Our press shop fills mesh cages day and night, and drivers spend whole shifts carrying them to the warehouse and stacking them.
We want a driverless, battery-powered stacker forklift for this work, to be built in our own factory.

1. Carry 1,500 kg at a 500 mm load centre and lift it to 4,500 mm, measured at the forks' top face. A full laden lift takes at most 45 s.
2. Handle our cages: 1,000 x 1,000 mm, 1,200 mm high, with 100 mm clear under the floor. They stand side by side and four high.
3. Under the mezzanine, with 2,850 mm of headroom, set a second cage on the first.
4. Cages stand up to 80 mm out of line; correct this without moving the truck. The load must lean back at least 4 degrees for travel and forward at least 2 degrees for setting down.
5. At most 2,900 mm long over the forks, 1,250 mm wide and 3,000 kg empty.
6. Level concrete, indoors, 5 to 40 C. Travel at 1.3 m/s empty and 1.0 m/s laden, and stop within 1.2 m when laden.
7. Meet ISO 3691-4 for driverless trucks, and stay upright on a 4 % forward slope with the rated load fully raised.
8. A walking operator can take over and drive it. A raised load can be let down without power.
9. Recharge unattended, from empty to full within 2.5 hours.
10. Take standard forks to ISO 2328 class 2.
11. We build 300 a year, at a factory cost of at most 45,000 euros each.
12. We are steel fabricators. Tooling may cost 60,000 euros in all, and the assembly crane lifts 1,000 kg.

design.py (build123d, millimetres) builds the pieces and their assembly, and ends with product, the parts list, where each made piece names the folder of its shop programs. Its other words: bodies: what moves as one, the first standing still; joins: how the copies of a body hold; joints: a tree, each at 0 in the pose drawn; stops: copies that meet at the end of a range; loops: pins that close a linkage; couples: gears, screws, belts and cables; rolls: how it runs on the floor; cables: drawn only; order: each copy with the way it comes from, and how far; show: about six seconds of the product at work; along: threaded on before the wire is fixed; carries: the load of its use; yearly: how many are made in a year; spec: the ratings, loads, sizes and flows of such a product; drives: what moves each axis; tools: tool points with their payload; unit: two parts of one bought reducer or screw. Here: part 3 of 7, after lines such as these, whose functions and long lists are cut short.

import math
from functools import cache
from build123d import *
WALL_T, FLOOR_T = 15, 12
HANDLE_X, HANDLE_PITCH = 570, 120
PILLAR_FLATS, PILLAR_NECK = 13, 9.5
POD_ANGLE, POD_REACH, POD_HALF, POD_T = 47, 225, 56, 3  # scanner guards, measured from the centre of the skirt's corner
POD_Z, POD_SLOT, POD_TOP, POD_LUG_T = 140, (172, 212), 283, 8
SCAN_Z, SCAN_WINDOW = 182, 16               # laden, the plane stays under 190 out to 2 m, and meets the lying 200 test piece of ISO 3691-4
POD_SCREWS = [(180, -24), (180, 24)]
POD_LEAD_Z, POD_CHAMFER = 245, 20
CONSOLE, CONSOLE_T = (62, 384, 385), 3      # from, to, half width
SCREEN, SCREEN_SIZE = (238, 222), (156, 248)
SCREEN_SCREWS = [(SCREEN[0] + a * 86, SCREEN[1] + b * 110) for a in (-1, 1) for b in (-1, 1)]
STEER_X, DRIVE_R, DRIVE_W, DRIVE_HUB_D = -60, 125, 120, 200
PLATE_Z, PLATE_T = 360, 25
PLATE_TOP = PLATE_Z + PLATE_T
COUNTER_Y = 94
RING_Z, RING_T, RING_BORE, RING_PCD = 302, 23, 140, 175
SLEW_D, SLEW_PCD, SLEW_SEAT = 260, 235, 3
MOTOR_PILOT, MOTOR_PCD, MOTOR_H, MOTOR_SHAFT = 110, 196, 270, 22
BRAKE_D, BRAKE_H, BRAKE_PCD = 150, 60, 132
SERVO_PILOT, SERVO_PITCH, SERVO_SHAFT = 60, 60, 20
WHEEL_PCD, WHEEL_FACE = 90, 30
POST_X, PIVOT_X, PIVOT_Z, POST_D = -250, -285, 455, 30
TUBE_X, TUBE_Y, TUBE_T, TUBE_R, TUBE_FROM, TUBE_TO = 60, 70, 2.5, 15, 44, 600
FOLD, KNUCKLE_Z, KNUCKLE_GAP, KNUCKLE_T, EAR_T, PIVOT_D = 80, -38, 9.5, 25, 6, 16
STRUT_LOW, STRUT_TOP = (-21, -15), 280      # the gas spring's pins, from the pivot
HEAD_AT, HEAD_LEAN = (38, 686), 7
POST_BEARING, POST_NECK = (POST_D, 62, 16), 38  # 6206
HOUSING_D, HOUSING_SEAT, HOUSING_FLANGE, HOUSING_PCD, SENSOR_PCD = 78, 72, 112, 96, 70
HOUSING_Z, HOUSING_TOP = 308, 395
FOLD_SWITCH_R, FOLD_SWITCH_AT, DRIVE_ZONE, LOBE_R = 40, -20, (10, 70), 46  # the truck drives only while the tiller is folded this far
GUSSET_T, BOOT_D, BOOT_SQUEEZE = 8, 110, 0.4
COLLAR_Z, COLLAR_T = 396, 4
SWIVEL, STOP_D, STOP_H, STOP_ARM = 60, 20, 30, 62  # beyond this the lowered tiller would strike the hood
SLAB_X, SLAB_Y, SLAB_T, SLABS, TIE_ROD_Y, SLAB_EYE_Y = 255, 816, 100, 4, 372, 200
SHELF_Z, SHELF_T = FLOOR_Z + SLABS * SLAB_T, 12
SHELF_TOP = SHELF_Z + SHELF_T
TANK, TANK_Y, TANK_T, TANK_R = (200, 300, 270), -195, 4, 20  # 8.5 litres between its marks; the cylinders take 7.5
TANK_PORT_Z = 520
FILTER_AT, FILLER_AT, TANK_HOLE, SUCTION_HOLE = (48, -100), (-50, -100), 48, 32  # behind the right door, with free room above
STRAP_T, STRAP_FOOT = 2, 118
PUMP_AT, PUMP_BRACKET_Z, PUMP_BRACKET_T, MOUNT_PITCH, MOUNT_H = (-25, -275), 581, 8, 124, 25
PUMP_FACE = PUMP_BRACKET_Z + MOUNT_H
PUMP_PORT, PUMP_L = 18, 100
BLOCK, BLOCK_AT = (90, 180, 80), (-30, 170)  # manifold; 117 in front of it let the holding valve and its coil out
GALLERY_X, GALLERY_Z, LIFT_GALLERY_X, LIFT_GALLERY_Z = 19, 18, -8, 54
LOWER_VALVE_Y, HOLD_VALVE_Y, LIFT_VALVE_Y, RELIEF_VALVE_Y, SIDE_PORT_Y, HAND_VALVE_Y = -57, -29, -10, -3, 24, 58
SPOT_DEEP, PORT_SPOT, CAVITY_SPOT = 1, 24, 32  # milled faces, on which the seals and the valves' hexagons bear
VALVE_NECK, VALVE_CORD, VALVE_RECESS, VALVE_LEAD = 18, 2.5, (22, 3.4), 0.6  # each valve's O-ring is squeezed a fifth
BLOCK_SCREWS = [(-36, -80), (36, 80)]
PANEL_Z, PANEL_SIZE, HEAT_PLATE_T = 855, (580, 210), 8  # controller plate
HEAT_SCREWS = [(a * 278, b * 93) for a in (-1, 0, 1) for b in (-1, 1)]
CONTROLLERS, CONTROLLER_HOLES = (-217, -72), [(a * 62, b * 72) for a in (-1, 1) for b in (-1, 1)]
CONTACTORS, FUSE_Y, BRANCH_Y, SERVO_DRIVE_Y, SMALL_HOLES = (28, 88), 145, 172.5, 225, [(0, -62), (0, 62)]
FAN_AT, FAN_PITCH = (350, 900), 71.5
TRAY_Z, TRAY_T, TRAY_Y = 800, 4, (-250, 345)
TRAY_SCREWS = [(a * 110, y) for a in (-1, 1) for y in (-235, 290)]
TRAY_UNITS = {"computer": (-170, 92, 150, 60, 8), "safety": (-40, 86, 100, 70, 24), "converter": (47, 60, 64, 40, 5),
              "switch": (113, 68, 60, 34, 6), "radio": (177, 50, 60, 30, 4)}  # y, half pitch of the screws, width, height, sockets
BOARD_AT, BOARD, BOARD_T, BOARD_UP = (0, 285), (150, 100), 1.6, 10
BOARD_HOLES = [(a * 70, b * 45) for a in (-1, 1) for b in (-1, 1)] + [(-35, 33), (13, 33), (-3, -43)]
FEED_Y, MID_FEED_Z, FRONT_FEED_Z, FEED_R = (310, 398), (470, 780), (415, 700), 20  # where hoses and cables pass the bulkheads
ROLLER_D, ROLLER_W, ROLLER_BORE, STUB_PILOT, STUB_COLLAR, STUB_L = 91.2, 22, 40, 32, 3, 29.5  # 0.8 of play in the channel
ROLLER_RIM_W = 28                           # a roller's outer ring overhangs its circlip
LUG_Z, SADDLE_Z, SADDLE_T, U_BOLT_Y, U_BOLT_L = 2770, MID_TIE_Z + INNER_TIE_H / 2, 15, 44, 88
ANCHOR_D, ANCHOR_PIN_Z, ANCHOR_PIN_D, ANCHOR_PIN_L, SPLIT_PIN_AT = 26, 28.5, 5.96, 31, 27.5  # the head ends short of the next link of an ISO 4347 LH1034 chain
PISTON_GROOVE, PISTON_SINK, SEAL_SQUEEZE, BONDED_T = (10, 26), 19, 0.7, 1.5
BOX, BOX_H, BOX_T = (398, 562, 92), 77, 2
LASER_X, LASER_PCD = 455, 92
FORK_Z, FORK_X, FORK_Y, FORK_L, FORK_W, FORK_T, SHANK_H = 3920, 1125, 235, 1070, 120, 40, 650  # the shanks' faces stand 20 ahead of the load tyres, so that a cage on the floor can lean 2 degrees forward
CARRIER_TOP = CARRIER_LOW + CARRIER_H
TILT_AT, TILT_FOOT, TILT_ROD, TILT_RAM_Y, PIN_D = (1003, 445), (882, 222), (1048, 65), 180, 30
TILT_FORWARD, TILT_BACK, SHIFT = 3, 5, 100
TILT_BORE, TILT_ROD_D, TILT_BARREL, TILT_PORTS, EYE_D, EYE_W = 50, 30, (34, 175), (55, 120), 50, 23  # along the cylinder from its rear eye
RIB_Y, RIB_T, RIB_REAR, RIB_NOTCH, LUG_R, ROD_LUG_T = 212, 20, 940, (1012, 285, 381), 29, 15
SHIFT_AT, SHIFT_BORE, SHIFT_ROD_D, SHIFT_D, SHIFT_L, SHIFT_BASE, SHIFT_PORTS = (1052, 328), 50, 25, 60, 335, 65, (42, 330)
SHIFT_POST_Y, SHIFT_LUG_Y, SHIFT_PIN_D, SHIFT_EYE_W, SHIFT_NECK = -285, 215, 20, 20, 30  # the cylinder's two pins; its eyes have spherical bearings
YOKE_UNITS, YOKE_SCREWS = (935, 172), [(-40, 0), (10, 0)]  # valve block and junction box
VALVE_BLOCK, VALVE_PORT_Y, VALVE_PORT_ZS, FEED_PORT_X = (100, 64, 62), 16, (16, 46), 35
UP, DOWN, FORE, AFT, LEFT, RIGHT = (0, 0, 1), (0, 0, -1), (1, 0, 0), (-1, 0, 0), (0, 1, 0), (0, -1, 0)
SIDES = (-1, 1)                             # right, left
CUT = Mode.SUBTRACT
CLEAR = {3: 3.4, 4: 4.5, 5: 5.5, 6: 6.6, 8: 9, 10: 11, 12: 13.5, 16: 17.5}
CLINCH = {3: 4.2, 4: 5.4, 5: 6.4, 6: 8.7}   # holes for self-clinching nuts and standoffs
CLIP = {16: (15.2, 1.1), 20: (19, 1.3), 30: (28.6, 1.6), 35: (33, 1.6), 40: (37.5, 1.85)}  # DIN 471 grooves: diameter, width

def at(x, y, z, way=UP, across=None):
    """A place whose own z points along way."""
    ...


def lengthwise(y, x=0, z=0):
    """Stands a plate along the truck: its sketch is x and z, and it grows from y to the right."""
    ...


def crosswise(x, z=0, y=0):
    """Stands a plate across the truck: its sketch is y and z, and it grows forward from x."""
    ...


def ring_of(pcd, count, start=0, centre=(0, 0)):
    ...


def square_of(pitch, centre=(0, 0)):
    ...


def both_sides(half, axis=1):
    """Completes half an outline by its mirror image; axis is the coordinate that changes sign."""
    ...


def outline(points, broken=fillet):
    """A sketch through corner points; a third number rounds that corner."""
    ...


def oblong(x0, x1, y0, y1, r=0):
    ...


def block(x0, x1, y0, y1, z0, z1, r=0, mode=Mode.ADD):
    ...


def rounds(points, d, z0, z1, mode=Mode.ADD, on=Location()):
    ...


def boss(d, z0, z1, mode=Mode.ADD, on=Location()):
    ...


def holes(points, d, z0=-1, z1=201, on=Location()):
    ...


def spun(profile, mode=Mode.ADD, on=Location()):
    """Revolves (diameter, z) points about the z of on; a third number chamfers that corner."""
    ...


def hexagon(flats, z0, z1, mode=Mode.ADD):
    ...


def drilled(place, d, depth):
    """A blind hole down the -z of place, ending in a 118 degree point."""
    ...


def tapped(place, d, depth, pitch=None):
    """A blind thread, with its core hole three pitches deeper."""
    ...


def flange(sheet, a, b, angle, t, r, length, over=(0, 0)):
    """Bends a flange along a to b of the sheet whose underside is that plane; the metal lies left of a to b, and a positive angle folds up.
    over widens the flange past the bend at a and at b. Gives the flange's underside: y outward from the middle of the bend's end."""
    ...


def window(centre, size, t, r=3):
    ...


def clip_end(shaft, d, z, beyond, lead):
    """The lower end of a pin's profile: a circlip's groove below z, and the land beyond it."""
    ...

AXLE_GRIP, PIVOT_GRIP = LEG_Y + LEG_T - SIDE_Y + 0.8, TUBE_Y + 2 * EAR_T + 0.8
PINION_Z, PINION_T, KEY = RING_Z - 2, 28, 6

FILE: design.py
def make_tiller_housing():
    flange_z, top, seat, width = PLATE_Z - HOUSING_Z, HOUSING_TOP - HOUSING_Z, POST_BEARING[1] - 0.02, POST_BEARING[2]
    with BuildPart() as part:
        spun([(seat, 0, 0.5), (HOUSING_D, 0, 0.5), (HOUSING_D, flange_z - 10), (HOUSING_FLANGE, flange_z - 10, 0.5), (HOUSING_FLANGE, flange_z, 0.5), (HOUSING_SEAT - 0.06, flange_z),
              (HOUSING_SEAT - 0.06, top, 0.8), (seat, top, 0.5), (seat, top - width), (55, top - width), (55, width), (seat, width)])
        holes(ring_of(HOUSING_PCD, 4, 45), CLEAR[8])
        for x, y in ring_of(SENSOR_PCD, 2, 90):
            tapped(at(x, y, 0, DOWN), 3, 8)
    return part.part


KNUCKLE_BASE_T = 12
KNUCKLE_BASE_Z = PIVOT_Z + KNUCKLE_Z - KNUCKLE_BASE_T


def make_tiller_post():
    """The shoulder that stands on the upper bearing is z = 0."""
    neck, end = KNUCKLE_BASE_Z - HOUSING_TOP, HOUSING_Z - HOUSING_TOP - 0.05
    with BuildPart() as part:
        tip = clip_end(POST_D, POST_D, end, 3.4, 0.8)
        spun([(10, neck + 10), (POST_D - 0.2, neck + 10, 0.5), (POST_D - 0.2, neck), (POST_NECK, neck), (POST_NECK, 0, 0.3), (POST_D, 0), *tip, (10, tip[-1][1])])
    return part.part


def make_knuckle_base():
    half = KNUCKLE_GAP + KNUCKLE_T
    with BuildPart() as part:
        block(-44, 62, -half, half, 0, KNUCKLE_BASE_T, 6)
        holes([(POST_X - PIVOT_X, 0)], POST_D)
    return part.part


FOLD_SWITCH = ring_of(2 * FOLD_SWITCH_R, 1, FOLD_SWITCH_AT)[0]


def make_knuckle_cheek():
    """The lug in front stops the tiller upright, the nose behind stops it folded."""
    fold = math.radians(FOLD)
    lying = lambda along: (-TUBE_X / 2 * math.cos(fold) - along * math.sin(fold), -TUBE_X / 2 * math.sin(fold) + along * math.cos(fold))
    with BuildPart() as part:
        extrude(outline([(56, KNUCKLE_Z), (56, -5, 15), (36, 22, 20), (36, TUBE_FROM, 2), (22, TUBE_FROM), (22, 0), lying(0), (*lying(TUBE_FROM + 9), 2), (lying(TUBE_FROM + 9)[0], KNUCKLE_Z + 6, 4), (-40, KNUCKLE_Z)]), amount=KNUCKLE_T)
        boss(2 * -KNUCKLE_Z - 2, 0, KNUCKLE_T)
        boss(PIVOT_D + 2, 0, KNUCKLE_T, CUT)
        holes([STRUT_LOW], 8)
        holes([FOLD_SWITCH], 8)  # M8 x 1
    return part.part


def make_tiller_stop():
    with BuildPart() as part:
        boss(STOP_D, 0, STOP_H)
    return part.part


HEAD_SCREW_Z = TUBE_TO - 20


def make_tiller_tube():
    with BuildPart() as part:
        block(-TUBE_X / 2, TUBE_X / 2, -TUBE_Y / 2, TUBE_Y / 2, TUBE_FROM, TUBE_TO, TUBE_R)
        block(TUBE_T - TUBE_X / 2, TUBE_X / 2 - TUBE_T, TUBE_T - TUBE_Y / 2, TUBE_Y / 2 - TUBE_T, TUBE_FROM, TUBE_TO, TUBE_R - TUBE_T, CUT)
        holes([(0, STRUT_TOP)], 8, -TUBE_Y, TUBE_Y, lengthwise(0))
        holes([(0, HEAD_SCREW_Z)], CLEAR[6], -TUBE_Y, TUBE_Y, lengthwise(0))
    return part.part


def make_tiller_gusset():
    """Fills a rear corner of the tube's mouth, where the knuckle's nose bears."""
    x, y = TUBE_T - TUBE_X / 2, TUBE_Y / 2 - TUBE_T
    with BuildPart() as part:
        extrude(outline([(x, 12), (x + 7, 12), (-8, y - 7), (-8, y), (x, y, TUBE_R - TUBE_T)]), amount=GUSSET_T)
    return part.part


def make_tiller_ear():
    """Its lobe covers the fold switch only in the driving zone; upright or right down, the truck brakes."""
    first, last = (FOLD_SWITCH_AT - fold for fold in DRIVE_ZONE)
    with BuildPart() as part:
        extrude(outline(both_sides([(30, 0), (14, 75, 80), (12, 120, 10)], 0)), amount=EAR_T)
        boss(64, 0, EAR_T)
        revolve(Rot(0, 0, last) * Plane.XZ.location * oblong(20, LOBE_R, 0, EAR_T), Axis.Z, first - last)
        boss(PIVOT_D, 0, EAR_T, CUT)
    return part.part


def make_pivot_pin():
    d, end = PIVOT_D - 0.04, -PIVOT_GRIP
    with BuildPart() as part:
        tip = clip_end(PIVOT_D, d, end, 3, 0.8)
        spun([(0, 6), (36, 6, 2.5), (36, 0), (d, 0), *tip, (0, tip[-1][1])])
    return part.part


# ---------------------------------------------------------------- Hydraulic and electric bays
def make_shelf():
    with BuildPart() as part:
        block(-SLAB_X / 2, SLAB_X / 2, -SLAB_Y / 2, SLAB_Y / 2, 0, SHELF_T, 20)
        holes([(0, s * TIE_ROD_Y) for s in SIDES], CLEAR[16])
        holes([(BLOCK_AT[0] + x, BLOCK_AT[1] + y) for x, y in BLOCK_SCREWS], 8)
        window((0, TANK_Y), (TANK[0] - 3, TANK[1] - 3), SHELF_T, TANK_R - 1.5)  # the tank's foot stands in it
        holes([(s * STRAP_FOOT, TANK_Y) for s in SIDES] + TRAY_SCREWS, 6)
    return part.part


def tank_body(inset):
    with BuildPart() as part:
        block(inset - TANK[0] / 2, TANK[0] / 2 - inset, inset - TANK[1] / 2, TANK[1] / 2 - inset, inset, TANK[2] - inset)
        fillet(part.edges(), TANK_R - inset)
    return part.part


SUCTION_Y = PUMP_AT[1] - PUMP_PORT


def make_tank():
    with BuildPart() as part:
        add(tank_body(0))
        add(tank_body(TANK_T), mode=CUT)
        holes([FILTER_AT, FILLER_AT], TANK_HOLE, TANK[2] - 10, TANK[2])
        boss(SUCTION_HOLE, 0, 10, CUT, at(-TANK[0] / 2, SUCTION_Y - TANK_Y, TANK_PORT_Z - SHELF_Z, FORE))
    return part.part


def make_tank_strap():
    """Its underside on the tank's top is z = 0."""
    flat, r, half = TANK[0] / 2 - TANK_R, 3, 15
    drop = TANK[2] - SHELF_T - TANK_R - r - STRAP_T
    with BuildPart() as part:
        block(-flat, flat, -half, half, 0, STRAP_T)
        for s in SIDES:
            leg = flange(Plane.XY, (s * flat, -s * half), (s * flat, s * half), -90, STRAP_T, TANK_R, drop)
            foot = flange(leg, (half, drop), (-half, drop), 90, STRAP_T, r, 22)
            holes([(0, STRAP_FOOT - TANK[0] / 2 - STRAP_T - r)], CLEAR[6], 0, STRAP_T, foot.location)
    return part.part


SPOT_X, SPOT_Y, SPOT_Z = BLOCK[0] / 2 - SPOT_DEEP, BLOCK[1] / 2 - SPOT_DEEP, BLOCK[2] - SPOT_DEEP
GALLERIES = [(-GALLERY_X, GALLERY_Z), (GALLERY_X, GALLERY_Z), (LIFT_GALLERY_X, LIFT_GALLERY_Z)]  # pressure, return, lift
HOSE_PORTS = [*[at(x, s * SPOT_Y, z, (0, s, 0)) for s in SIDES for x, z in GALLERIES], at(SPOT_X, SIDE_PORT_Y, LIFT_GALLERY_Z, FORE)]
FREE_PORT = 5
# Two drillings are plugged: from the holding valve to the lowering valve, and from the lift gallery to the hand valve.
PLUGGED_PORTS = [at(GALLERY_X, -SPOT_Y, LIFT_GALLERY_Z, RIGHT), at(-SPOT_X, HAND_VALVE_Y, LIFT_GALLERY_Z, AFT)]
TRANSDUCER_PORT = Pos(LIFT_GALLERY_X, SIDE_PORT_Y, SPOT_Z)
PORTS = [*HOSE_PORTS, *PLUGGED_PORTS, TRANSDUCER_PORT]
CAVITIES = [Pos(-GALLERY_X, LIFT_VALVE_Y, SPOT_Z), Pos(GALLERY_X, LOWER_VALVE_Y, SPOT_Z), at(SPOT_X, RELIEF_VALVE_Y, GALLERY_Z, FORE),
            at(SPOT_X, HOLD_VALVE_Y, LIFT_GALLERY_Z, FORE), Pos(GALLERY_X, HAND_VALVE_Y, SPOT_Z)]  # lift, lower, relief, hold, lower by hand

GALLERY_D, PORT_THREAD, CAVITY, CAVITY_THREAD, CAVITY_SEAT, NOSE_D = 10, 15, (18.5, 32), 17, (15, 42.5), 8  # drills as diameter and depth
GALLERY_DEPTHS = [SPOT_Y + 1] * 6 + [SPOT_X - LIFT_GALLERY_X - 3, SPOT_Y + HOLD_VALVE_Y - 3, SPOT_X + GALLERY_X - 3, SPOT_Z - LIFT_GALLERY_Z - 3]
NOSE_DEPTHS = [SPOT_Z - GALLERY_Z - 1] * 2 + [SPOT_X + GALLERY_X - 1, SPOT_X - LIFT_GALLERY_X - 1, SPOT_Z - GALLERY_Z - 1]


def make_manifold():
    """Each port seals by a bonded seal on its spot face, each valve by an O-ring in a recess."""
    (x, y, z), (recess, deep) = BLOCK, VALVE_RECESS
    with BuildPart() as part:
        block(-x / 2, x / 2, -y / 2, y / 2, 0, z)
        for place, depth in zip(PORTS, GALLERY_DEPTHS):
            boss(PORT_SPOT, 0, SPOT_DEEP, CUT, place)
            tapped(place, 14, PORT_THREAD, 1.5)
            drilled(place, GALLERY_D, depth)
        for place, depth in zip(CAVITIES, NOSE_DEPTHS):
            boss(CAVITY_SPOT, 0, SPOT_DEEP, CUT, place)
            spun([(0, 0), (recess + 2 * VALVE_LEAD, 0), (recess, -VALVE_LEAD), (recess, -deep), (0, -deep)], CUT, place)
            drilled(place, *CAVITY)
            boss(20, -CAVITY_THREAD, 0, CUT, place)  # M20 x 1.5
            drilled(place, CAVITY_SEAT[0] - 0.2, CAVITY_SEAT[1])
            boss(CAVITY_SEAT[0], 0.5 - CAVITY_SEAT[1], 0, CUT, place)  # the valve's nose seals here, between the two galleries
            drilled(place, NOSE_D, depth)
        holes(BLOCK_SCREWS, CLEAR[8])
    return part.part


def make_controller_plate():
    with BuildPart() as part:
        block(-PANEL_SIZE[0] / 2, PANEL_SIZE[0] / 2, -PANEL_SIZE[1] / 2, PANEL_SIZE[1] / 2, 0, HEAT_PLATE_T, 6)
        holes(HEAT_SCREWS, CLEAR[6])
        holes([(y + a, b) for y in CONTROLLERS for a, b in CONTROLLER_HOLES], 5)
        holes([(y + a, b) for y in (*CONTACTORS, FUSE_Y, BRANCH_Y, SERVO_DRIVE_Y) for a, b in SMALL_HOLES], 5)
    return part.part


UNIT_SCREWS = [(s * half, y) for y, half, *_ in TRAY_UNITS.values() for s in SIDES]


def make_electronics_tray():
    with BuildPart() as part:
        block(-122, 122, *TRAY_Y, 0, TRAY_T, 8)
        holes(TRAY_SCREWS, CLEAR[6])
        holes(UNIT_SCREWS, 4)
        holes([(BOARD_AT[0] + x, BOARD_AT[1] + y) for x, y in BOARD_HOLES], CLINCH[3])
        block(-122, -85, 40, 200, 0, TRAY_T, mode=CUT)  # leads from below
    return part.part


def make_tray_pillar():
    length = TRAY_Z - SHELF_TOP
    with BuildPart() as part:
        hexagon(PILLAR_FLATS, 0, length)
        tapped(Pos(0, 0, length), 6, 14)
        tapped(at(0, 0, 0, DOWN), 6, 14)
    return part.part


def make_valve_board():
    with BuildPart() as part:
        block(-BOARD[0] / 2, BOARD[0] / 2, -BOARD[1] / 2, BOARD[1] / 2, 0, BOARD_T)
        holes(BOARD_HOLES, 3.2)
    return part.part


# ---------------------------------------------------------------- Standard parts
@cache
def screw(standard, d, length):
    key = {3: 2.5, 4: 3, 5: 4, 6: 5, 8: 6, 10: 8, 12: 10, 16: 14}[d]
    shank = [(0, -length), (d, -length, min(0.12 * d, 0.6)), (d, 0)]
    with BuildPart() as part:
        if standard == "ISO4762":
            head, top = {3: 5.5, 4: 7, 5: 8.5, 6: 10, 8: 13, 10: 16, 12: 18, 16: 24}[d], d
            spun([*shank, (head, 0), (head, top, 0.09 * d), (0, top)])
        elif standard == "ISO7380":
            head, top, key = {4: 7.6, 5: 9.5, 6: 10.5, 8: 14}[d], 0.55 * d, key * 0.8
            spun([*shank, (head, 0), (head, 0.15 * top), (0.9 * head, 0.4 * top), (0.7 * head, 0.75 * top), (0.45 * head, top), (0, top)])
        else:
            top, key = 0, d / 2
            spun([*shank, (0, 0)])
        if standard != "ROD":
            hexagon(key, top - 0.4 * d, top, CUT)
    return part.part


def make_flanged_screw():
    """ISO 7380-2, M6 x 12."""
    with BuildPart() as part:
        add(screw("ISO7380", 6, 12))
        boss(13.6, 0, 1.2)
    return part.part


@cache
def nut(d, flats, height):
    with BuildPart() as part:
        hexagon(flats, 0, height)
        boss(d, 0, height, CUT)
    return part.part


@cache
def ring(bore, outer, height):
    with BuildPart() as part:
        boss(outer, 0, height)
        boss(bore, 0, height, CUT)
    return part.part


@cache
def dowel(d, length):
    with BuildPart() as part:
        spun([(0, 0), (d, 0, d / 10), (d, length, d / 10), (0, length)])
    return part.part


@cache
def circlip(shaft):
    groove, t = CLIP[shaft][0], CLIP[shaft][1] - 0.1
    with BuildPart() as part:
        boss(groove * 1.24, 0, t)
        boss(groove, 0, t, CUT)
        block(0, groove, -1.5, 1.5, 0, t, mode=CUT)
    return part.part


@cache
def clinch_nut(d, shank, body, height):
    with BuildPart() as part:
        spun([(d, -0.9), (shank, -0.9), (shank, 0), (body, 0), (body, height), (d, height)])
    return part.part


@cache
def o_ring(bore, cord):
    with BuildPart() as part:
        Torus((bore + cord) / 2, cord / 2)
    return part.part


def rod_seal(ram):
    """A U-cup, lips down, drawn as it is before the rod goes in."""
    d = ram["rod"]
    with BuildPart() as part:
        spun([(d - 2 * SEAL_SQUEEZE, 0), (d + 1, 0), (d + 4, 4.5), (d + 7, 0), (d + 8, 0), (d + 8, 6.6), (d, 6.6), (d - 2 * SEAL_SQUEEZE, 1.5)])
    return part.part


def piston_seal(ram):
    """A sealing lip between two guide rings, drawn as it is before it goes into the barrel."""
    d, width = ram["bore"], PISTON_GROOVE[1] - PISTON_GROOVE[0] - 0.2
    half = [(d - 10, width / 2), (d, width / 2), (d, 4.5), (d - 5, 4.5), (d - 5, 2), (d + 2 * SEAL_SQUEEZE, 1.5)]
    with BuildPart() as part:
        spun(both_sides(half))
    return part.part


@cache
def grommet(bore, hole, wall):
    """Sits in a wall whose outer face is z = 0."""
    with BuildPart() as part:
        spun([(bore, 2), (hole + 6, 2, 0.8), (hole + 6, 0), (hole + 0.4, 0), (hole + 0.4, -wall), (hole + 2.4, -wall), (hole - 1, -wall - 2), (bore, -wall - 2)])
    return part.part


def edge_trim(low, high):
    """Lines a bulkhead's window, so that hoses and cables don't chafe."""
    half = (FEED_Y[1] - FEED_Y[0]) / 2
    with BuildPart() as part:
        for out, z0, z1, mode in ((0.05, 0, WALL_T, Mode.ADD), (5, -1.5, 0, Mode.ADD), (5, WALL_T, WALL_T + 1.5, Mode.ADD), (-1.5, -1.5, WALL_T + 1.5, CUT)):
            block(-half - out, half + out, low - out, high + out, z0, z1, FEED_R + out, mode)
    return part.part


@cache
def parallel_key(length):
    """DIN 6885, 6 x 6, along z; its floor is x = 0."""
    with BuildPart() as part:
        block(0, KEY, -KEY / 2, KEY / 2, 0, length)
    return part.part

def keyway(radius, z0, length):
    block(radius - 3.5, radius + 1, -KEY / 2, KEY / 2, z0, z0 + length, mode=CUT)


def make_box_pillar():
    """A hexagon spacer M5 with a stud below and a thread above."""
    with BuildPart() as part:
        hexagon(8, 0, BOX_H - BOX_T)
        boss(5, -8, 0)
        boss(5, BOX_H - BOX_T - 14, BOX_H - BOX_T, CUT)
    return part.part


def make_lock_nut():
    """ISO 7040, M8."""
    with BuildPart() as part:
        add(nut(8, 13, 6.8))
        spun([(8, 6.8), (12.2, 6.8), (12.2, 9.2, 0.9), (8, 9.2)])
    return part.part


@cache
def race(bore, outer, width, inner):
    """One ring of a sealed ball bearing."""
    middle = bore + (outer - bore) * 7 / 22
    with BuildPart() as part:
        spun([(bore, 0), (middle, 0), (middle, width), (bore, width)] if inner else
             [(middle + 0.2, 0.3), (outer - 8, 0.3), (outer - 8, 0), (outer, 0), (outer, width), (outer - 8, width), (outer - 8, width - 0.3), (middle + 0.2, width - 0.3)])
    return part.part


def mast_roller(inner):
    """One ring of a sealed mast roller; the thick outer ring runs in the channel."""
    with BuildPart() as part:
        spun([(ROLLER_BORE, 0, 0.5), (54, 0), (54, ROLLER_W), (ROLLER_BORE, ROLLER_W, 0.5)] if inner else
             [(54.2, 0.5), (ROLLER_D, 0.5, 1), (ROLLER_D, ROLLER_RIM_W, 3), (70, ROLLER_RIM_W), (70, ROLLER_W - 0.5), (54.2, ROLLER_W - 0.5)])
    return part.part


def make_anchor_pin():
    """The chain maker's hardened end pin; the face under its head is z = 0."""
    with BuildPart() as part:
        spun([(0, 2.5), (10, 2.5, 0.5), (10, 0), (ANCHOR_PIN_D, 0), (ANCHOR_PIN_D, -ANCHOR_PIN_L, 0.6), (0, -ANCHOR_PIN_L)])
        boss(1.6, -4, 4, CUT, at(0, 0, -SPLIT_PIN_AT, LEFT))
    return part.part


def make_split_pin():
    """ISO 1234, 1.6 x 12, along y through the middle of its pin, with its legs spread."""
    with BuildPart() as part:
        boss(1.4, -4, 4, on=at(0, 0, 0, LEFT))
        with Locations((0, -4.9, 0)):
            Torus(1.2, 0.55)
        for s in SIDES:
            boss(0.9, 0, 4.5, on=at(0, 3.6, 0, (s, 0.6, 0), UP))
    return part.part


def make_stud_split_pin():
    """ISO 1234, 3.2 x 28, along y through the middle of an anchor's stud, with its legs spread."""
    wire = 1.45
    with BuildPart() as part:
        with Locations((0, -11.5, 0)):
            Torus(2.2, 0.65)
        for s in SIDES:
            boss(wire, -9.6, 9.6, on=at(s * 0.75, 0, 0, LEFT))
            boss(1.3, 0, 9, on=at(s * 0.75, 9, 0, (s, 0.6, 0), UP))
    return part.part


def make_u_bolt():
    """DIN 3570, M8; the barrel's axis is z, and its legs point aft."""
    with BuildPart() as part:
        revolve(Plane.YZ * Pos(-U_BOLT_Y, 0) * Face(Wire.make_circle(4)), Axis.Z, 180)
        rounds([(s * U_BOLT_Y, 0) for s in SIDES], 8, -U_BOLT_L, 0, on=crosswise(0))
    return part.part


def make_grease_nipple():
    """DIN 71412, M6."""
    with BuildPart() as part:
        spun([(2, -5), (6, -5, 0.6), (6, 0), (6, 3), (4.5, 5), (4.5, 7), (6.5, 8), (4, 11), (0, 11), (0, 3), (2, 3)])
        hexagon(7, 0, 3)
        boss(2, 0, 3, CUT)
    return part.part


def make_lid_handle():
    half = HANDLE_PITCH / 2
    with BuildPart() as part:
        with BuildLine(Plane.YZ) as bow:
            FilletPolyline((-half, 0), (-half, 40), (half, 40), (half, 0), radius=18)
        with BuildSketch():
            with Locations((0, -half)):
                Circle(6)
        sweep(path=bow.line)
        holes([(0, s * half) for s in SIDES], 6, 0, 14)
    return part.part


def make_tiller_boot():
    """Grips the post under the knuckle; its rim wipes the collar, whose top is z = 0."""
    bore, top = POST_NECK - 2, KNUCKLE_BASE_Z - COLLAR_Z - COLLAR_T
    with BuildPart() as part:
        spun([(bore, top), (60, top), (BOOT_D, 2), (BOOT_D, -BOOT_SQUEEZE), (BOOT_D - 8, -BOOT_SQUEEZE), (60, 2), (bore, 2)])
    return part.part


def tyre(hub, radius, width):
    with BuildPart() as part:
        spun([(hub, 0), (2 * radius, 0, 4), (2 * radius, width, 4), (hub, width)])
    return part.part


def hose_fitting(hose):
    """M14 x 1.5, with the ferrule for a hose of that outer diameter; its hexagon bears on a bonded seal."""
    with BuildPart() as part:
        spun([(8, -12), (14, -12, 1), (14, 0), (15, 0), (15, 12), (hose + 5, 12), (hose + 5, 34, 1), (hose, 34), (hose, 16), (8, 16)])
        hexagon(19, 0, 8)
        boss(8, 0, 8, CUT)
    return part.part


def make_port_plug():
    """DIN 908, M14 x 1.5."""
    with BuildPart() as part:
        spun([(0, -12), (14, -12, 1), (14, 0), (19, 0), (19, 3, 0.5), (0, 3)])
        hexagon(6, -4, 3, CUT)
    return part.part


def make_pressure_sensor():
    with BuildPart() as part:
        spun([(0, -12), (14, -12, 1), (14, 0), (18, 0), (18, 48, 1), (12, 48), (12, 60), (0, 60)])
        hexagon(19, 0, 10)
    return part.part


def make_breather():
    with BuildPart() as part:
        spun([(2, -6), (6, -6, 0.5), (6, 0), (8, 0), (8, 7, 1), (0, 7), (0, 3), (2, 3)])
        hexagon(9, 0, 3)
        boss(2, 0, 3, CUT)
    return part.part


def make_suction_fitting():
    with BuildPart() as part:
        spun([(15, -13), (22, -13, 1), (22, 0), (24, 0), (24, 22), (19, 22), (19, 10), (15, 10)])
        hexagon(27, 0, 8)
        boss(15, 0, 8, CUT)
    return part.part


# ---------------------------------------------------------------- Bought units of the drive
CASE_Z, CROWN_Y, SLEEVE_Z = 254, 107, 263
SLEW_Z = RING_Z + RING_T
SLEW_TOP = PLATE_Z + SLEW_SEAT
WHEEL_AXIS = at(0, 0, DRIVE_R, LEFT)


def make_gearbox_housing():
    with BuildPart() as part:
        spun([(0, CASE_Z), (204, CASE_Z), (204, RING_Z), (RING_BORE - 0.1, RING_Z), (RING_BORE - 0.1, SLEW_Z + 8, 1), (0, SLEW_Z + 8)])
        rounds([(0, COUNTER_Y)], 168, CASE_Z, CASE_Z + 36)
        block(-48, 48, 66, 148, DRIVE_R, CASE_Z + 1, 12)
        spun([(0, 48), (92, 48, 3), (92, 64), (164, 64, 8), (164, 150, 10), (0, 150)], on=WHEEL_AXIS)
        spun([(0, 40), (40.2, 40), (40.2, 53), (68, 53), (68, 72), (60, 72), (60, 78), (148, 78), (148, 125), (68, 125), (68, 145), (0, 145)], CUT, WHEEL_AXIS)
        spun([(0, 165), (42, 165), (42, 205), (47, 205), (47, 220), (42, 220), (42, 240), (47, 240), (47, 255), (42, 255), (42, 260), (154, 260), (154, 284), (0, 284)], CUT, Pos(0, COUNTER_Y, 0))
        spun([(0, 262.8), (44, 262.8), (44, 281.2), (36.1, 281.2), (36.1, SLEW_Z + 9), (0, SLEW_Z + 9)], CUT)
        holes(ring_of(RING_PCD, 6), 8, RING_Z - 16, RING_Z)
    return part.part


def make_input_pinion():
    with BuildPart() as part:
        spun([(0, SLEEVE_Z), (40, SLEEVE_Z), (40, 281), (36, 281), (36, 330), (MOTOR_SHAFT + 0.02, 330, 1), (MOTOR_SHAFT + 0.02, 284), (0, 284)])
        block(0, MOTOR_SHAFT / 2 + 2.8, -KEY / 2, KEY / 2, 284, 330, mode=CUT)
    return part.part


def make_countershaft():
    """Helical wheel above, bevel pinion below."""
    with BuildPart() as part:
        spun([(0, 174), (17, 174), (24, 196), (24.95, 196), (24.95, 220), (31, 220), (31, 240), (24.95, 240), (24.95, SLEEVE_Z), (147.6, SLEEVE_Z), (147.6, 281), (0, 281)])
    return part.part


def make_wheel_shaft():
    """Wheel flange and crown wheel."""
    with BuildPart() as part:
        spun([(0, 18), (49.9, 18, 1), (49.9, WHEEL_FACE), (120, WHEEL_FACE), (120, 46), (39.95, 46), (39.95, 72), (48, 72), (48, 108), (98, 108), (98, 103), (143, CROWN_Y), (143, 122), (48, 122), (48, 125), (39.95, 125), (39.95, 144), (0, 144)])
        holes(ring_of(WHEEL_PCD, 5), 12, WHEEL_FACE, 46)
    return part.part


def make_slewing_outer_ring():
    with BuildPart() as part:
        spun([(205, SLEW_Z + 2), (SLEW_D - 0.1, SLEW_Z + 2, 1), (SLEW_D - 0.1, SLEW_TOP, 1), (205, SLEW_TOP), (205, 350.1), (215, 345.1), (215, 339.9), (205, 334.9)])
        holes(ring_of(SLEW_PCD, 8, 22.5), 8, SLEW_TOP - 20, SLEW_TOP)
    return part.part


def make_slewing_inner_ring():
    top = PLATE_Z - 2
    with BuildPart() as part:
        spun([(RING_BORE, SLEW_Z, 1), (204.8, SLEW_Z), (204.8, 335), (214.8, 340), (214.8, 345), (204.8, 350), (204.8, top), (RING_BORE, top)])
        holes(ring_of(RING_PCD, 6), CLEAR[8], SLEW_Z, top)
        holes(ring_of(RING_PCD, 6), 15, top - 9, top)
    return part.part


def vented_motor(d, height):
    """A black stator pack between cast end shields, the upper one slotted."""
    spun([(0, 0), (d + 6, 0), (d + 6, 45, 3), (d, 45), (d, height - 55), (d + 6, height - 55, 2), (d + 6, height, 4), (0, height)])
    for k in range(20):
        add(Rot(0, 0, 9 + 18 * k) * Pos(d / 2 - 5, -6, height - 44) * Solid.make_box(10, 12, 32), mode=CUT)
    block(d / 2 - 6, d / 2 + 18, -40, 40, height - 95, height - 60, 4)
    rounds([(y, height - 78) for y in (-25, 0, 25)], 8, d / 2 + 18, d / 2 + 26, on=crosswise(0))


def make_traction_stator():
    with BuildPart() as part:
        vented_motor(170, MOTOR_H)
        rounds(ring_of(MOTOR_PCD - 8, 4, 45), 34, 0, 14)
        boss(MOTOR_PILOT - 0.06, -8, 0)
        spun([(0, -9), (30.1, -9), (30.1, 35), (93, 35), (93, 235), (30.1, 235), (30.1, MOTOR_H), (0, MOTOR_H)], CUT)
        holes(ring_of(MOTOR_PCD, 4, 45), CLEAR[8], 0, 14)
        holes(ring_of(BRAKE_PCD, 3, 30), 6, MOTOR_H - 14, MOTOR_H)
    return part.part


DRIVE_KEY, BRAKE_KEY = (-95, 36), (MOTOR_H + 7, 16)  # from, length


def make_traction_rotor():
    top = MOTOR_H + BRAKE_H + 14
    with BuildPart() as part:
        spun([(0, -99), (MOTOR_SHAFT, -99, 1), (MOTOR_SHAFT, -55), (30, -55), (30, 35.2), (40, 35.2), (40, 55), (92, 55), (92, 210), (40, 210), (40, 234.8), (30, 234.8), (30, MOTOR_H + 6.2),
              (MOTOR_SHAFT, MOTOR_H + 6.2), (MOTOR_SHAFT, top, 1), (0, top)])
        keyway(MOTOR_SHAFT / 2, *DRIVE_KEY)
        keyway(MOTOR_SHAFT / 2, *BRAKE_KEY)
    return part.part


ENCODER_SCREWS = [(0, -38), (0, 38)]


def make_brake_body():
    with BuildPart() as part:
        spun([(44, 0), (BRAKE_D, 0), (BRAKE_D, BRAKE_H, 2), (44, BRAKE_H), (44, 18), (119, 18), (119, 6), (44, 6)])
        holes(ring_of(BRAKE_PCD, 3, 30), CLEAR[6])
        holes(ENCODER_SCREWS, 4, BRAKE_H - 12)
    return part.part


def make_brake_disc():
    with BuildPart() as part:
        spun([(MOTOR_SHAFT + 0.02, 6.2), (115, 6.2), (115, 17.8), (38, 17.8), (38, 28), (MOTOR_SHAFT + 0.02, 28)])
        block(0, MOTOR_SHAFT / 2 + 2.8, -KEY / 2, KEY / 2, 0, 30, mode=CUT)
    return part.part


def make_motor_encoder():
    with BuildPart() as part:
        block(-14, 14, -45, 45, 0, 4, 8)
        spun([(0, 0), (58, 0), (58, 28, 2), (0, 28)])
        boss(38, 0, 17, CUT)
        holes(ENCODER_SCREWS, CLEAR[4])
        boss(12, 0, 42, on=at(0, 0, 21, FORE))  # M12 socket
    return part.part


TILLER_SENSOR_H = 14


def make_tiller_sensor():
    """Hangs under the tiller's housing; its top is z = 0, and the tiller's lead passes through it."""
    with BuildPart() as part:
        spun([(44, 0), (HOUSING_D, 0), (HOUSING_D, -TILLER_SENSOR_H, 1), (10, -TILLER_SENSOR_H), (10, -9), (44, -9)])
        holes(ring_of(SENSOR_PCD, 2, 90), CLEAR[3], -TILLER_SENSOR_H)
    return part.part


def make_steering_case():
    with BuildPart() as part:
        block(-38, 38, -38, 38, 0, 10, 6)
        spun([(0, -6), (SERVO_PILOT - 0.06, -6, 0.5), (SERVO_PILOT - 0.06, 0), (70, 0), (70, 85, 2), (64, 85), (64, 92), (68, 92), (68, 200), (62, 200), (62, 235, 4), (0, 235)])
        spun([(0, -7), (25.1, -7), (25.1, 20), (50.2, 20), (50.2, 35), (0, 35)], CUT)
        holes(square_of(SERVO_PITCH), CLEAR[6], 0, 10)
        rounds([(0, 180), (0, 215)], 16, 20, 48, on=crosswise(0))  # power and encoder sockets
    return part.part


def make_steering_shaft():
    low = PINION_Z - PLATE_TOP
    with BuildPart() as part:
        spun([(0, low + 0.5), (SERVO_SHAFT, low + 0.5, 0.8), (SERVO_SHAFT, low + PINION_T), (25, low + PINION_T), (25, 20.1), (50, 20.1), (50, 34.9), (0, 34.9)])
        keyway(SERVO_SHAFT / 2, low + 3, 22)
        boss(6, low, low + 18, CUT)
    return part.part


def make_pump_motor():
    with BuildPart() as part:
        vented_motor(140, 280)
        block(-78, 78, -78, 78, 0, 12, 14)
        holes(square_of(MOUNT_PITCH), CLEAR[8], 0, 12)
        boss(36, 0, 20, CUT)
        holes([(y, -x) for x, y in PUMP_SCREWS], 8, 0, 18)
    return part.part


PUMP_SCREWS = [(-30, 30), (-30, -30)]


def make_gear_pump():
    """Hangs under its motor; its top is z = 0."""
    with BuildPart() as part:
        block(-40, 40, -42, 42, -PUMP_L, 0, 10)
        boss(35.9, 0, 8)
        boss(12, 8, 18)  # drive tang
        holes(PUMP_SCREWS, CLEAR[8], -PUMP_L)
        z = TANK_PORT_Z - PUMP_FACE
        holes([(PUMP_PORT, z)], 14, 24, 40, crosswise(0))   # pressure, M14 x 1.5
        holes([(-PUMP_PORT, z)], 22, 24, 40, crosswise(0))  # suction, M22 x 1.5
    return part.part


def make_rubber_mount():
    with BuildPart() as part:
        spun([(0, -8), (8, -8), (8, 0), (30, 0), (30, 3), (26, 12), (30, MOUNT_H - 3), (30, MOUNT_H), (8, MOUNT_H), (8, MOUNT_H + 23), (0, MOUNT_H + 23)])
    return part.part


def make_return_filter():
    with BuildPart() as part:
        spun([(0, -130), (38, -130, 2), (38, -12), (40, -9), (40, 0), (72, 0), (72, 40, 3), (60, 40), (60, 52, 5), (0, 52)])
        boss(20, 30, 52, on=at(0, 0, 22, LEFT))
    return part.part


def make_filler_cap():
    with BuildPart() as part:
        spun([(0, -20), (36, -20, 2), (38, -12), (40, -9), (40, 0), (52, 0), (52, 16), (60, 16), (60, 36, 5), (0, 36)])
    return part.part


def make_suction_spigot():
    with BuildPart() as part:
        spun([(14, -45), (22, -45), (23, -12), (25, -9), (25, 0), (34, 0), (34, 5), (24, 5), (24, 22), (19, 22), (19, 12), (14, 12)])
    return part.part


COIL = [(0, 9), (36, 9, 2), (36, 56, 2), (16, 56), (16, 64), (0, 64)]
ADJUSTER = [(0, 9), (18, 9), (18, 42, 2), (8, 42), (8, 50), (0, 50)]
HAND_KNOB = [(0, 9), (18, 9), (18, 26, 1), (10, 26), (10, 38), (36, 42), (36, 56, 3), (0, 56)]


def cartridge(top):
    neck = -VALVE_RECESS[1]
    with BuildPart() as part:
        spun([(0, -41), (CAVITY_SEAT[0], -41, 0.8), (CAVITY_SEAT[0], -34), (13, -33), (13, -14), (20, -14, 0.8), (20, neck), (VALVE_NECK, neck), (VALVE_NECK, 0), (0, 0)])
        hexagon(27, 0, 9)
        spun(top)
        if top is COIL:
            block(-8, 8, 12, 30, 30, 48, 2)
    return part.part


def tilt_span(tilt):
    """From pin to pin of a tilt cylinder, with the forks tilted back by that angle."""
    eye = Vector(TILT_ROD[0] - TILT_AT[0], TILT_ROD[1] - TILT_AT[1]).rotate(Axis.Z, tilt)
    return math.dist(TILT_FOOT, (TILT_AT[0] + eye.X, TILT_AT[1] + eye.Y))


TILT_L, TILT_BASE, TILT_PISTON, TILT_PORT_UP = tilt_span(0), 24, 32, 46
TILT_IN, TILT_OUT = TILT_L - tilt_span(-TILT_FORWARD), tilt_span(TILT_BACK) - TILT_L
TILT_SLOPE = math.degrees(math.atan2(TILT_FOOT[1] - TILT_ROD[1], TILT_ROD[0] - TILT_FOOT[0]))


def make_tilt_barrel():
    """From its rear eye along x: base 24, piston 32, stroke 35, gland 50."""
    (start, end), outer = TILT_BARREL, TILT_BORE + 10
    floor = start + TILT_BASE
    roof = floor + TILT_IN + TILT_PISTON + TILT_OUT + 0.1
    with BuildPart() as part:
        boss(EYE_D, -EYE_W / 2, EYE_W / 2, on=at(0, 0, 0, LEFT))
        block(0, start, -EYE_W / 2, EYE_W / 2, -22, 22)
        spun([(0, start), (outer, start, 2), (outer, end, 2), (0, end)], on=at(0, 0, 0, FORE))
        spun([(0, floor - 0.1), (TILT_BORE, floor - 0.1), (TILT_BORE, roof), (TILT_ROD_D + 0.1, roof), (TILT_ROD_D + 0.1, end), (0, end)], CUT, at(0, 0, 0, FORE))
        boss(PIN_D + 0.1, -EYE_W, EYE_W, CUT, at(0, 0, 0, LEFT))
        rounds([(x, 0) for x in TILT_PORTS], 18, 27, TILT_PORT_UP)  # banjo fittings
    return part.part


def make_tilt_rod():
    start, half = TILT_BARREL[0] + TILT_BASE + TILT_IN, RIB_Y - TILT_RAM_Y - 0.5
    with BuildPart() as part:
        spun([(0, start), (TILT_BORE - 0.1, start), (TILT_BORE - 0.1, start + TILT_PISTON), (TILT_ROD_D, start + TILT_PISTON), (TILT_ROD_D, TILT_L - 17), (0, TILT_L - 17)], on=at(0, 0, 0, FORE))
        boss(EYE_D, -half, half, on=at(TILT_L, 0, 0, LEFT))
        boss(PIN_D + 0.1, -half, half, CUT, at(TILT_L, 0, 0, LEFT))
    return part.part


SHIFT_SPAN, SHIFT_PISTON = SHIFT_LUG_Y - SHIFT_POST_Y, 30
SHIFT_BANJOS = [at(0, 0, z, (-1, -1, 0), UP) for z in SHIFT_PORTS]


def make_shift_barrel():
    """Along z from its eye: neck 30, base with the position sensor 65, piston 30, stroke 200, gland 40."""
    floor, end, half = SHIFT_NECK + SHIFT_BASE, SHIFT_NECK + SHIFT_L, SHIFT_EYE_W / 2
    roof = floor + SHIFT_PISTON + 2 * SHIFT
    with BuildPart() as part:
        spun([(0, SHIFT_NECK), (SHIFT_D, SHIFT_NECK, 2), (SHIFT_D, end, 2), (SHIFT_ROD_D + 0.1, end), (SHIFT_ROD_D + 0.1, roof), (SHIFT_BORE, roof), (SHIFT_BORE, floor), (0, floor)])
        boss(EYE_D, -half, half, on=crosswise(0))
        block(-half, half, -22, 22, 0, SHIFT_NECK)
        boss(SHIFT_PIN_D, -half, half, CUT, crosswise(0))
        for banjo in SHIFT_BANJOS:
            boss(16, 27, 44, on=banjo)
    return part.part


def make_shift_rod():
    start, end, half = SHIFT_NECK + SHIFT_BASE + SHIFT, SHIFT_SPAN - SHIFT_NECK, SHIFT_EYE_W / 2
    with BuildPart() as part:
        spun([(0, start), (SHIFT_BORE - 0.1, start), (SHIFT_BORE - 0.1, start + SHIFT_PISTON), (SHIFT_ROD_D, start + SHIFT_PISTON), (SHIFT_ROD_D, end, 0.5), (0, end)])
        boss(EYE_D, -half, half, on=crosswise(0, SHIFT_SPAN))
        boss(SHIFT_EYE_W - 1, end, SHIFT_SPAN)
        boss(SHIFT_PIN_D, -half, half, CUT, crosswise(0, SHIFT_SPAN))
    return part.part


def make_fork_latch():
    with BuildPart() as part:
        spun([(0, CARRIER_TOP - SHANK_H + 1), (12, CARRIER_TOP - SHANK_H + 1, 1), (12, -20), (16, -20, 1), (16, 0), (20, 0), (20, 8), (10, 8), (10, 14), (30, 18), (30, 28, 3), (0, 28)])
    return part.part


# ---------------------------------------------------------------- Tiller head and gas spring
HEAD = Pos(HEAD_AT[0], 0, HEAD_AT[1]) * Rot(0, -HEAD_LEAN, 0) * crosswise(0)


def padded(points, thick, r, windows=()):
    """A slab of the head with rounded edges."""
    with BuildPart() as part:
        extrude(Pos(0, 0, -thick / 2) * outline(points), amount=thick, dir=UP)
        for hole in windows:
            extrude(Pos(0, 0, -thick / 2) * outline(hole), amount=thick, dir=UP, mode=CUT)
        fillet([e for e in part.edges() if abs(abs(e.center().Z) - thick / 2) < 0.01], r)
    return part.part


@cache
def head_yoke():
    return HEAD * padded(both_sides([(70, -18, 60), (142, 14, 80), (186, 62, 50), (186, 128, 14), (146, 128, 14), (146, 84, 25), (116, 56, 40), (60, 40, 60)], 0), 60, 12)


def make_head_shell():
    rows = [(TUBE_TO, 0, TUBE_X, TUBE_Y, TUBE_R), (TUBE_TO + 25, 6, TUBE_X, TUBE_Y + 4, 17), (TUBE_TO + 55, 22, 58, 96, 20), (HEAD_AT[1] + 2, HEAD_AT[0], 56, 160, 22)]  # height, x, depth, width, corner
    inset = TUBE_T + 0.1
    with BuildPart() as part:
        loft([Pos(x, 0, z) * oblong(-d / 2, d / 2, -w / 2, w / 2, r).face() for z, x, d, w, r in rows])
        add(head_yoke())
        block(inset - TUBE_X / 2, TUBE_X / 2 - inset, inset - TUBE_Y / 2, TUBE_Y / 2 - inset, TUBE_TO - 40, TUBE_TO, TUBE_R - inset)
        boss(20, TUBE_TO - 40, TUBE_TO + 20, CUT)
        holes([(0, HEAD_SCREW_Z)], 6, -TUBE_Y, TUBE_Y, lengthwise(0))
    return part.part


def make_head_grip():
    with BuildPart() as part:
        add(HEAD * padded(both_sides([(62, 24, 12), (66, 192, 12), (134, 192, 30), (152, 140, 40), (152, 104, 12), (182, 104, 12), (182, 146, 70), (156, 226, 58), (48, 226, 12), (48, 196, 12)], 0), 40, 10))
        add(HEAD * Pos(0, 0, -12) * padded(both_sides([(52, 30, 20), (62, 180, 20)], 0), 52, 10))
        rounds([(y, z) for y in (-28, 28) for z in (85, 120)] + [(0, 155)], 24, -42, -30, on=HEAD)  # lift, lower and horn keys
        for s in SIDES:
            spun([(0, 60), (46, 60), (46, 84, 4), (30, 100), (0, 100)], on=HEAD * at(0, 164, 0, (s, 0, 0)))  # throttle wings
        add(head_yoke(), mode=CUT)
    return part.part


def make_belly_button():
    with BuildPart() as part:
        add(HEAD * Pos(0, 0, -4) * padded(both_sides([(46, 196, 15), (46, 244, 20)], 0), 64, 12))
    return part.part


GAS_L = math.dist(STRUT_LOW, (0, STRUT_TOP))
GAS = Pos(STRUT_LOW[0], 0, STRUT_LOW[1]) * Rot(0, math.degrees(math.atan2(-STRUT_LOW[0], STRUT_TOP - STRUT_LOW[1])), 0)


def make_gas_tube():
    """Along z from the rod's eye."""
    half = TUBE_Y / 2 - TUBE_T - 1
    with BuildPart() as part:
        spun([(10.1, 130), (22, 130, 2), (22, GAS_L - 16, 2), (8, GAS_L - 16), (8, GAS_L - 5), (0, GAS_L - 5), (0, 204), (18, 204), (18, 142), (10.1, 142)])
        boss(16, -5, 5, on=at(0, 0, GAS_L, LEFT))
        boss(12, -half, half, on=at(0, 0, GAS_L, LEFT))  # the eye's spacer bushes
        boss(8.1, -half, half, CUT, at(0, 0, GAS_L, LEFT))
    return part.part


def make_gas_rod():
    with BuildPart() as part:
        spun([(0, 5), (10, 5), (10, 144), (17.9, 144), (17.9, 154), (0, 154)])
        boss(16, 0.2 - KNUCKLE_GAP, KNUCKLE_GAP - 0.2, on=at(0, 0, 0, LEFT))
        boss(8.1, -KNUCKLE_GAP, KNUCKLE_GAP, CUT, at(0, 0, 0, LEFT))
    return part.part


# ---------------------------------------------------------------- Bought electrics
def casing(length, width, height, screws, d, foot=4):
    """A box on a flange that reaches its screws; length runs along x."""
    x, y = max(length / 2, max(abs(p[0]) for p in screws) + 7), max(width / 2, max(abs(p[1]) for p in screws) + 7)
    block(-x, x, -y, y, 0, foot, 4)
    block(-length / 2, length / 2, -width / 2, width / 2, foot, height, 4)
    holes(screws, CLEAR[d], 0, foot)


def sockets(points, size, z, height=8):
    for x, y in points:
        block(x - size[0] / 2, x + size[0] / 2, y - size[1] / 2, y + size[1] / 2, z, z + height, 1)


def make_motor_controller():
    with BuildPart() as part:
        casing(140, 130, 44, CONTROLLER_HOLES, 5, 6)
        rounds([(x, 48) for x in (-52, -26, 0, 26, 52)], 14, 44, 54)  # U, V, W, B-, B+
        sockets([(0, -42)], (56, 22), 44, 10)
    return part.part


def make_contactor():
    with BuildPart() as part:
        casing(56, 100, 50, SMALL_HOLES, 5, 6)
        rounds([(-14, 32), (14, 32)], 12, 50, 60)
        sockets([(0, -34)], (20, 12), 50)  # coil and mirror contact
    return part.part


def make_fuse():
    with BuildPart() as part:
        casing(34, 104, 24, SMALL_HOLES, 5, 6)
        rounds([(0, -32), (0, 32)], 12, 24, 40)
        block(-10, 10, -22, 22, 24, 34, 2)
    return part.part


BRANCH_STUDS = (-40, -14, 14, 40)  # controls in and out, steering out and in


def make_branch_fuses():
    with BuildPart() as part:
        casing(18, 104, 20, SMALL_HOLES, 5, 6)
        rounds([(0, y) for y in BRANCH_STUDS], 8, 20, 30)
    return part.part


def make_steering_drive():
    with BuildPart() as part:
        casing(84, 104, 36, SMALL_HOLES, 5, 6)
        sockets([(-20, 36), (20, 36), (0, -36)], (30, 16), 36, 10)
    return part.part


def socket_at(name, k):
    _, half, width, *_ = TRAY_UNITS[name]
    row, column = divmod(k, 8)
    return -half + 22 + column * 18, (width / 2 - 12) * (1, -1, 0)[row]


def tray_unit(name, fins=0):
    _, half, width, height, plugs = TRAY_UNITS[name]
    with BuildPart() as part:
        casing(2 * half - 14, width, height, [(-half, 0), (half, 0)], 4)
        sockets([socket_at(name, k) for k in range(plugs)], (14, 14), height)
        for k in range(fins):
            block(16 - half, half - 16, 10 - width / 2 + k * 10, 14 - width / 2 + k * 10, height - 10, height, mode=CUT)
    return part.part


def make_fan():
    with BuildPart() as part:
        block(-40, 40, -40, 40, 0, 25, 4)
        boss(74, 0, 23, CUT)
        for k in range(7):
            add(Rot(0, 0, k * 360 / 7) * Pos(10, 0, 12) * Rot(40, 0, 0) * Pos(0, -9, -0.6) * Solid.make_box(25, 18, 1.2))
        boss(30, 3, 25)
        for d in (68, 56, 44):  # finger guard
            add(Pos(0, 0, 23) * (ring(d - 8, d, 2) - Solid.make_box(90, 4, 2, Plane((-45, -2, 0)))), mode=CUT)
        holes(square_of(FAN_PITCH), CLEAR[4])
    return part.part


def make_horn():
    with BuildPart() as part:
        block(-14, 45, -12, 12, 0, 3)
        block(42, 45, -12, 12, 0, 70)
        spun([(0, 0), (40, 0), (60, 14), (90, 16), (90, 22), (0, 26)], on=at(45, 0, 65, FORE))
        boss(CLEAR[8], 0, 3, CUT)
    return part.part


def barrel_sensor(below, above, head=None):
    """An M12 x 1 barrel through a panel at z = 0; head is the diameter and height of a collar on the panel."""
    with BuildPart() as part:
        boss(12, -below, 0 if head else above)
        if head:
            spun([(0, 0), (head[0], 0), (head[0], head[1]), (head[0] - 6, head[1] + 2), (head[0] - 8, above, 2), (0, above)])
    return part.part


def panel_button(head, height, mushroom=False):
    """A 22 mm button; the panel's face is z = 0."""
    with BuildPart() as part:
        top = [(30, 9), (22, 9), (22, 16), (head, 18), (head, height - 5), (head - 12, height)] if mushroom else [(30, 6, 1.5), (head, 6), (head, height, 1.5)]
        spun([(0, -42), (20, -42), (20, -18), (22, -18), (22, 0), (30, 0), *top, (0, height)])
    return part.part


def panel_unit(size, bezel, depth):
    """A unit that clips into a window of the console by two barbs."""
    x, y = size[0] / 2 - 0.2, size[1] / 2 - 0.2
    with BuildPart() as part:
        block(-x - bezel, x + bezel, -y - bezel, y + bezel, 0, 4, 5)
        block(-x + 3, x - 3, -y + 3, y - 3, 1.5, 4, 2, CUT)
        block(-x, x, -y, y, -depth, 0, 4)
        block(1.5 - x, x - 1.5, 1.5 - y, y - 1.5, -depth, -1, 3, CUT)
        for s in SIDES:
            extrude(lengthwise(8) * outline([(s * x, -CONSOLE_T - 0.05), (s * (x + 0.7), -CONSOLE_T - 0.05), (s * x, -CONSOLE_T - 6)]), amount=16, dir=RIGHT)
    return part.part


def make_screen_case():
    x, y = SCREEN_SIZE[0] / 2, SCREEN_SIZE[1] / 2
    with BuildPart() as part:
        block(-x - 15, x + 15, -y - 10, y + 10, 0, 3, 8)
        block(1 - x, x - 1, 1 - y, y - 1, -36, 0, 4)
        block(-x, x, -y, y, 1, 3, 3, CUT)
        holes([(a - SCREEN[0], b - SCREEN[1]) for a, b in SCREEN_SCREWS], CLEAR[4], 0)
        sockets([(-30, 0), (0, 0)], (16, 16), -44)
    return part.part


def make_screen_glass():
    x, y = SCREEN_SIZE[0] / 2 - 1.5, SCREEN_SIZE[1] / 2 - 1.5
    with BuildPart() as part:
        block(-x, x, -y, y, 1, 3, 3)
    return part.part


def make_hood_knob():
    with BuildPart() as part:
        spun([(0, -15), (8, -15, 0.6), (8, 0), (44, 0), (44, 4, 2), (0, 4)])
        block(-6, 6, -26, 26, 4, 16, 5)
    return part.part


def make_scanner():
    """Hangs by its top face, z = 0, with its window down."""
    tall = POD_TOP - POD_T - POD_LUG_T
    low, high = (SCAN_Z + s * SCAN_WINDOW / 2 - tall for s in SIDES)
    with BuildPart() as part:
        block(-36, 36, -40, 40, high, 0, 10)
        spun([(0, high), (70, high), (64, low, 2), (0, low)])
        holes([(0, y) for _, y in POD_SCREWS], 6, -12, 0)
        boss(12, 36, 48, on=at(0, 0, POD_LEAD_Z - tall, AFT))
    return part.part


def make_navigation_laser():
    with BuildPart() as part:
        spun([(0, -10), (14, -10), (14, 0), (104, 0), (104, 5), (80, 5), (80, 22), (76, 22), (76, 52), (80, 52), (80, 72, 10), (0, 72)])
        holes(ring_of(LASER_PCD, 4, 45), CLEAR[4], 0, 5)
    return part.part


def small_unit(length, width, height, screws, d):
    with BuildPart() as part:
        casing(length, width, height, screws, d)
        boss(12, height, height + 8)
    return part.part


VALVE_PORTS = [at(VALVE_BLOCK[0] / 2, s * VALVE_PORT_Y, z, FORE) for z in VALVE_PORT_ZS for s in SIDES]  # tilt below, side shift above
FEED_PORTS = [at(FEED_PORT_X, VALVE_BLOCK[1] / 2, z, LEFT) for z in VALVE_PORT_ZS]


def make_carriage_valves():
    """No two of its six ports on the same face are closer than 30."""
    x, y, z = VALVE_BLOCK
    with BuildPart() as part:
        block(-x / 2, x / 2, -y / 2, y / 2, 0, z, 3)
        rounds([(-15, 0), (30, 0)], 28, z, z + 40)
        for place in VALVE_PORTS:
            boss(18, 0, 16, on=place)  # banjo fittings
        for place in FEED_PORTS:
            boss(18, 0, 4, on=place)
        holes(YOKE_SCREWS, CLEAR[6], 0, z)
    return part.part


def make_junction_box():
    with BuildPart() as part:
        block(-50, 20, -30, 30, 0, 40, 6)
        rounds([(-15, -18), (-15, 0), (-15, 18)], 12, 40, 50)
        holes(YOKE_SCREWS, CLEAR[6], 0, 40)
    return part.part
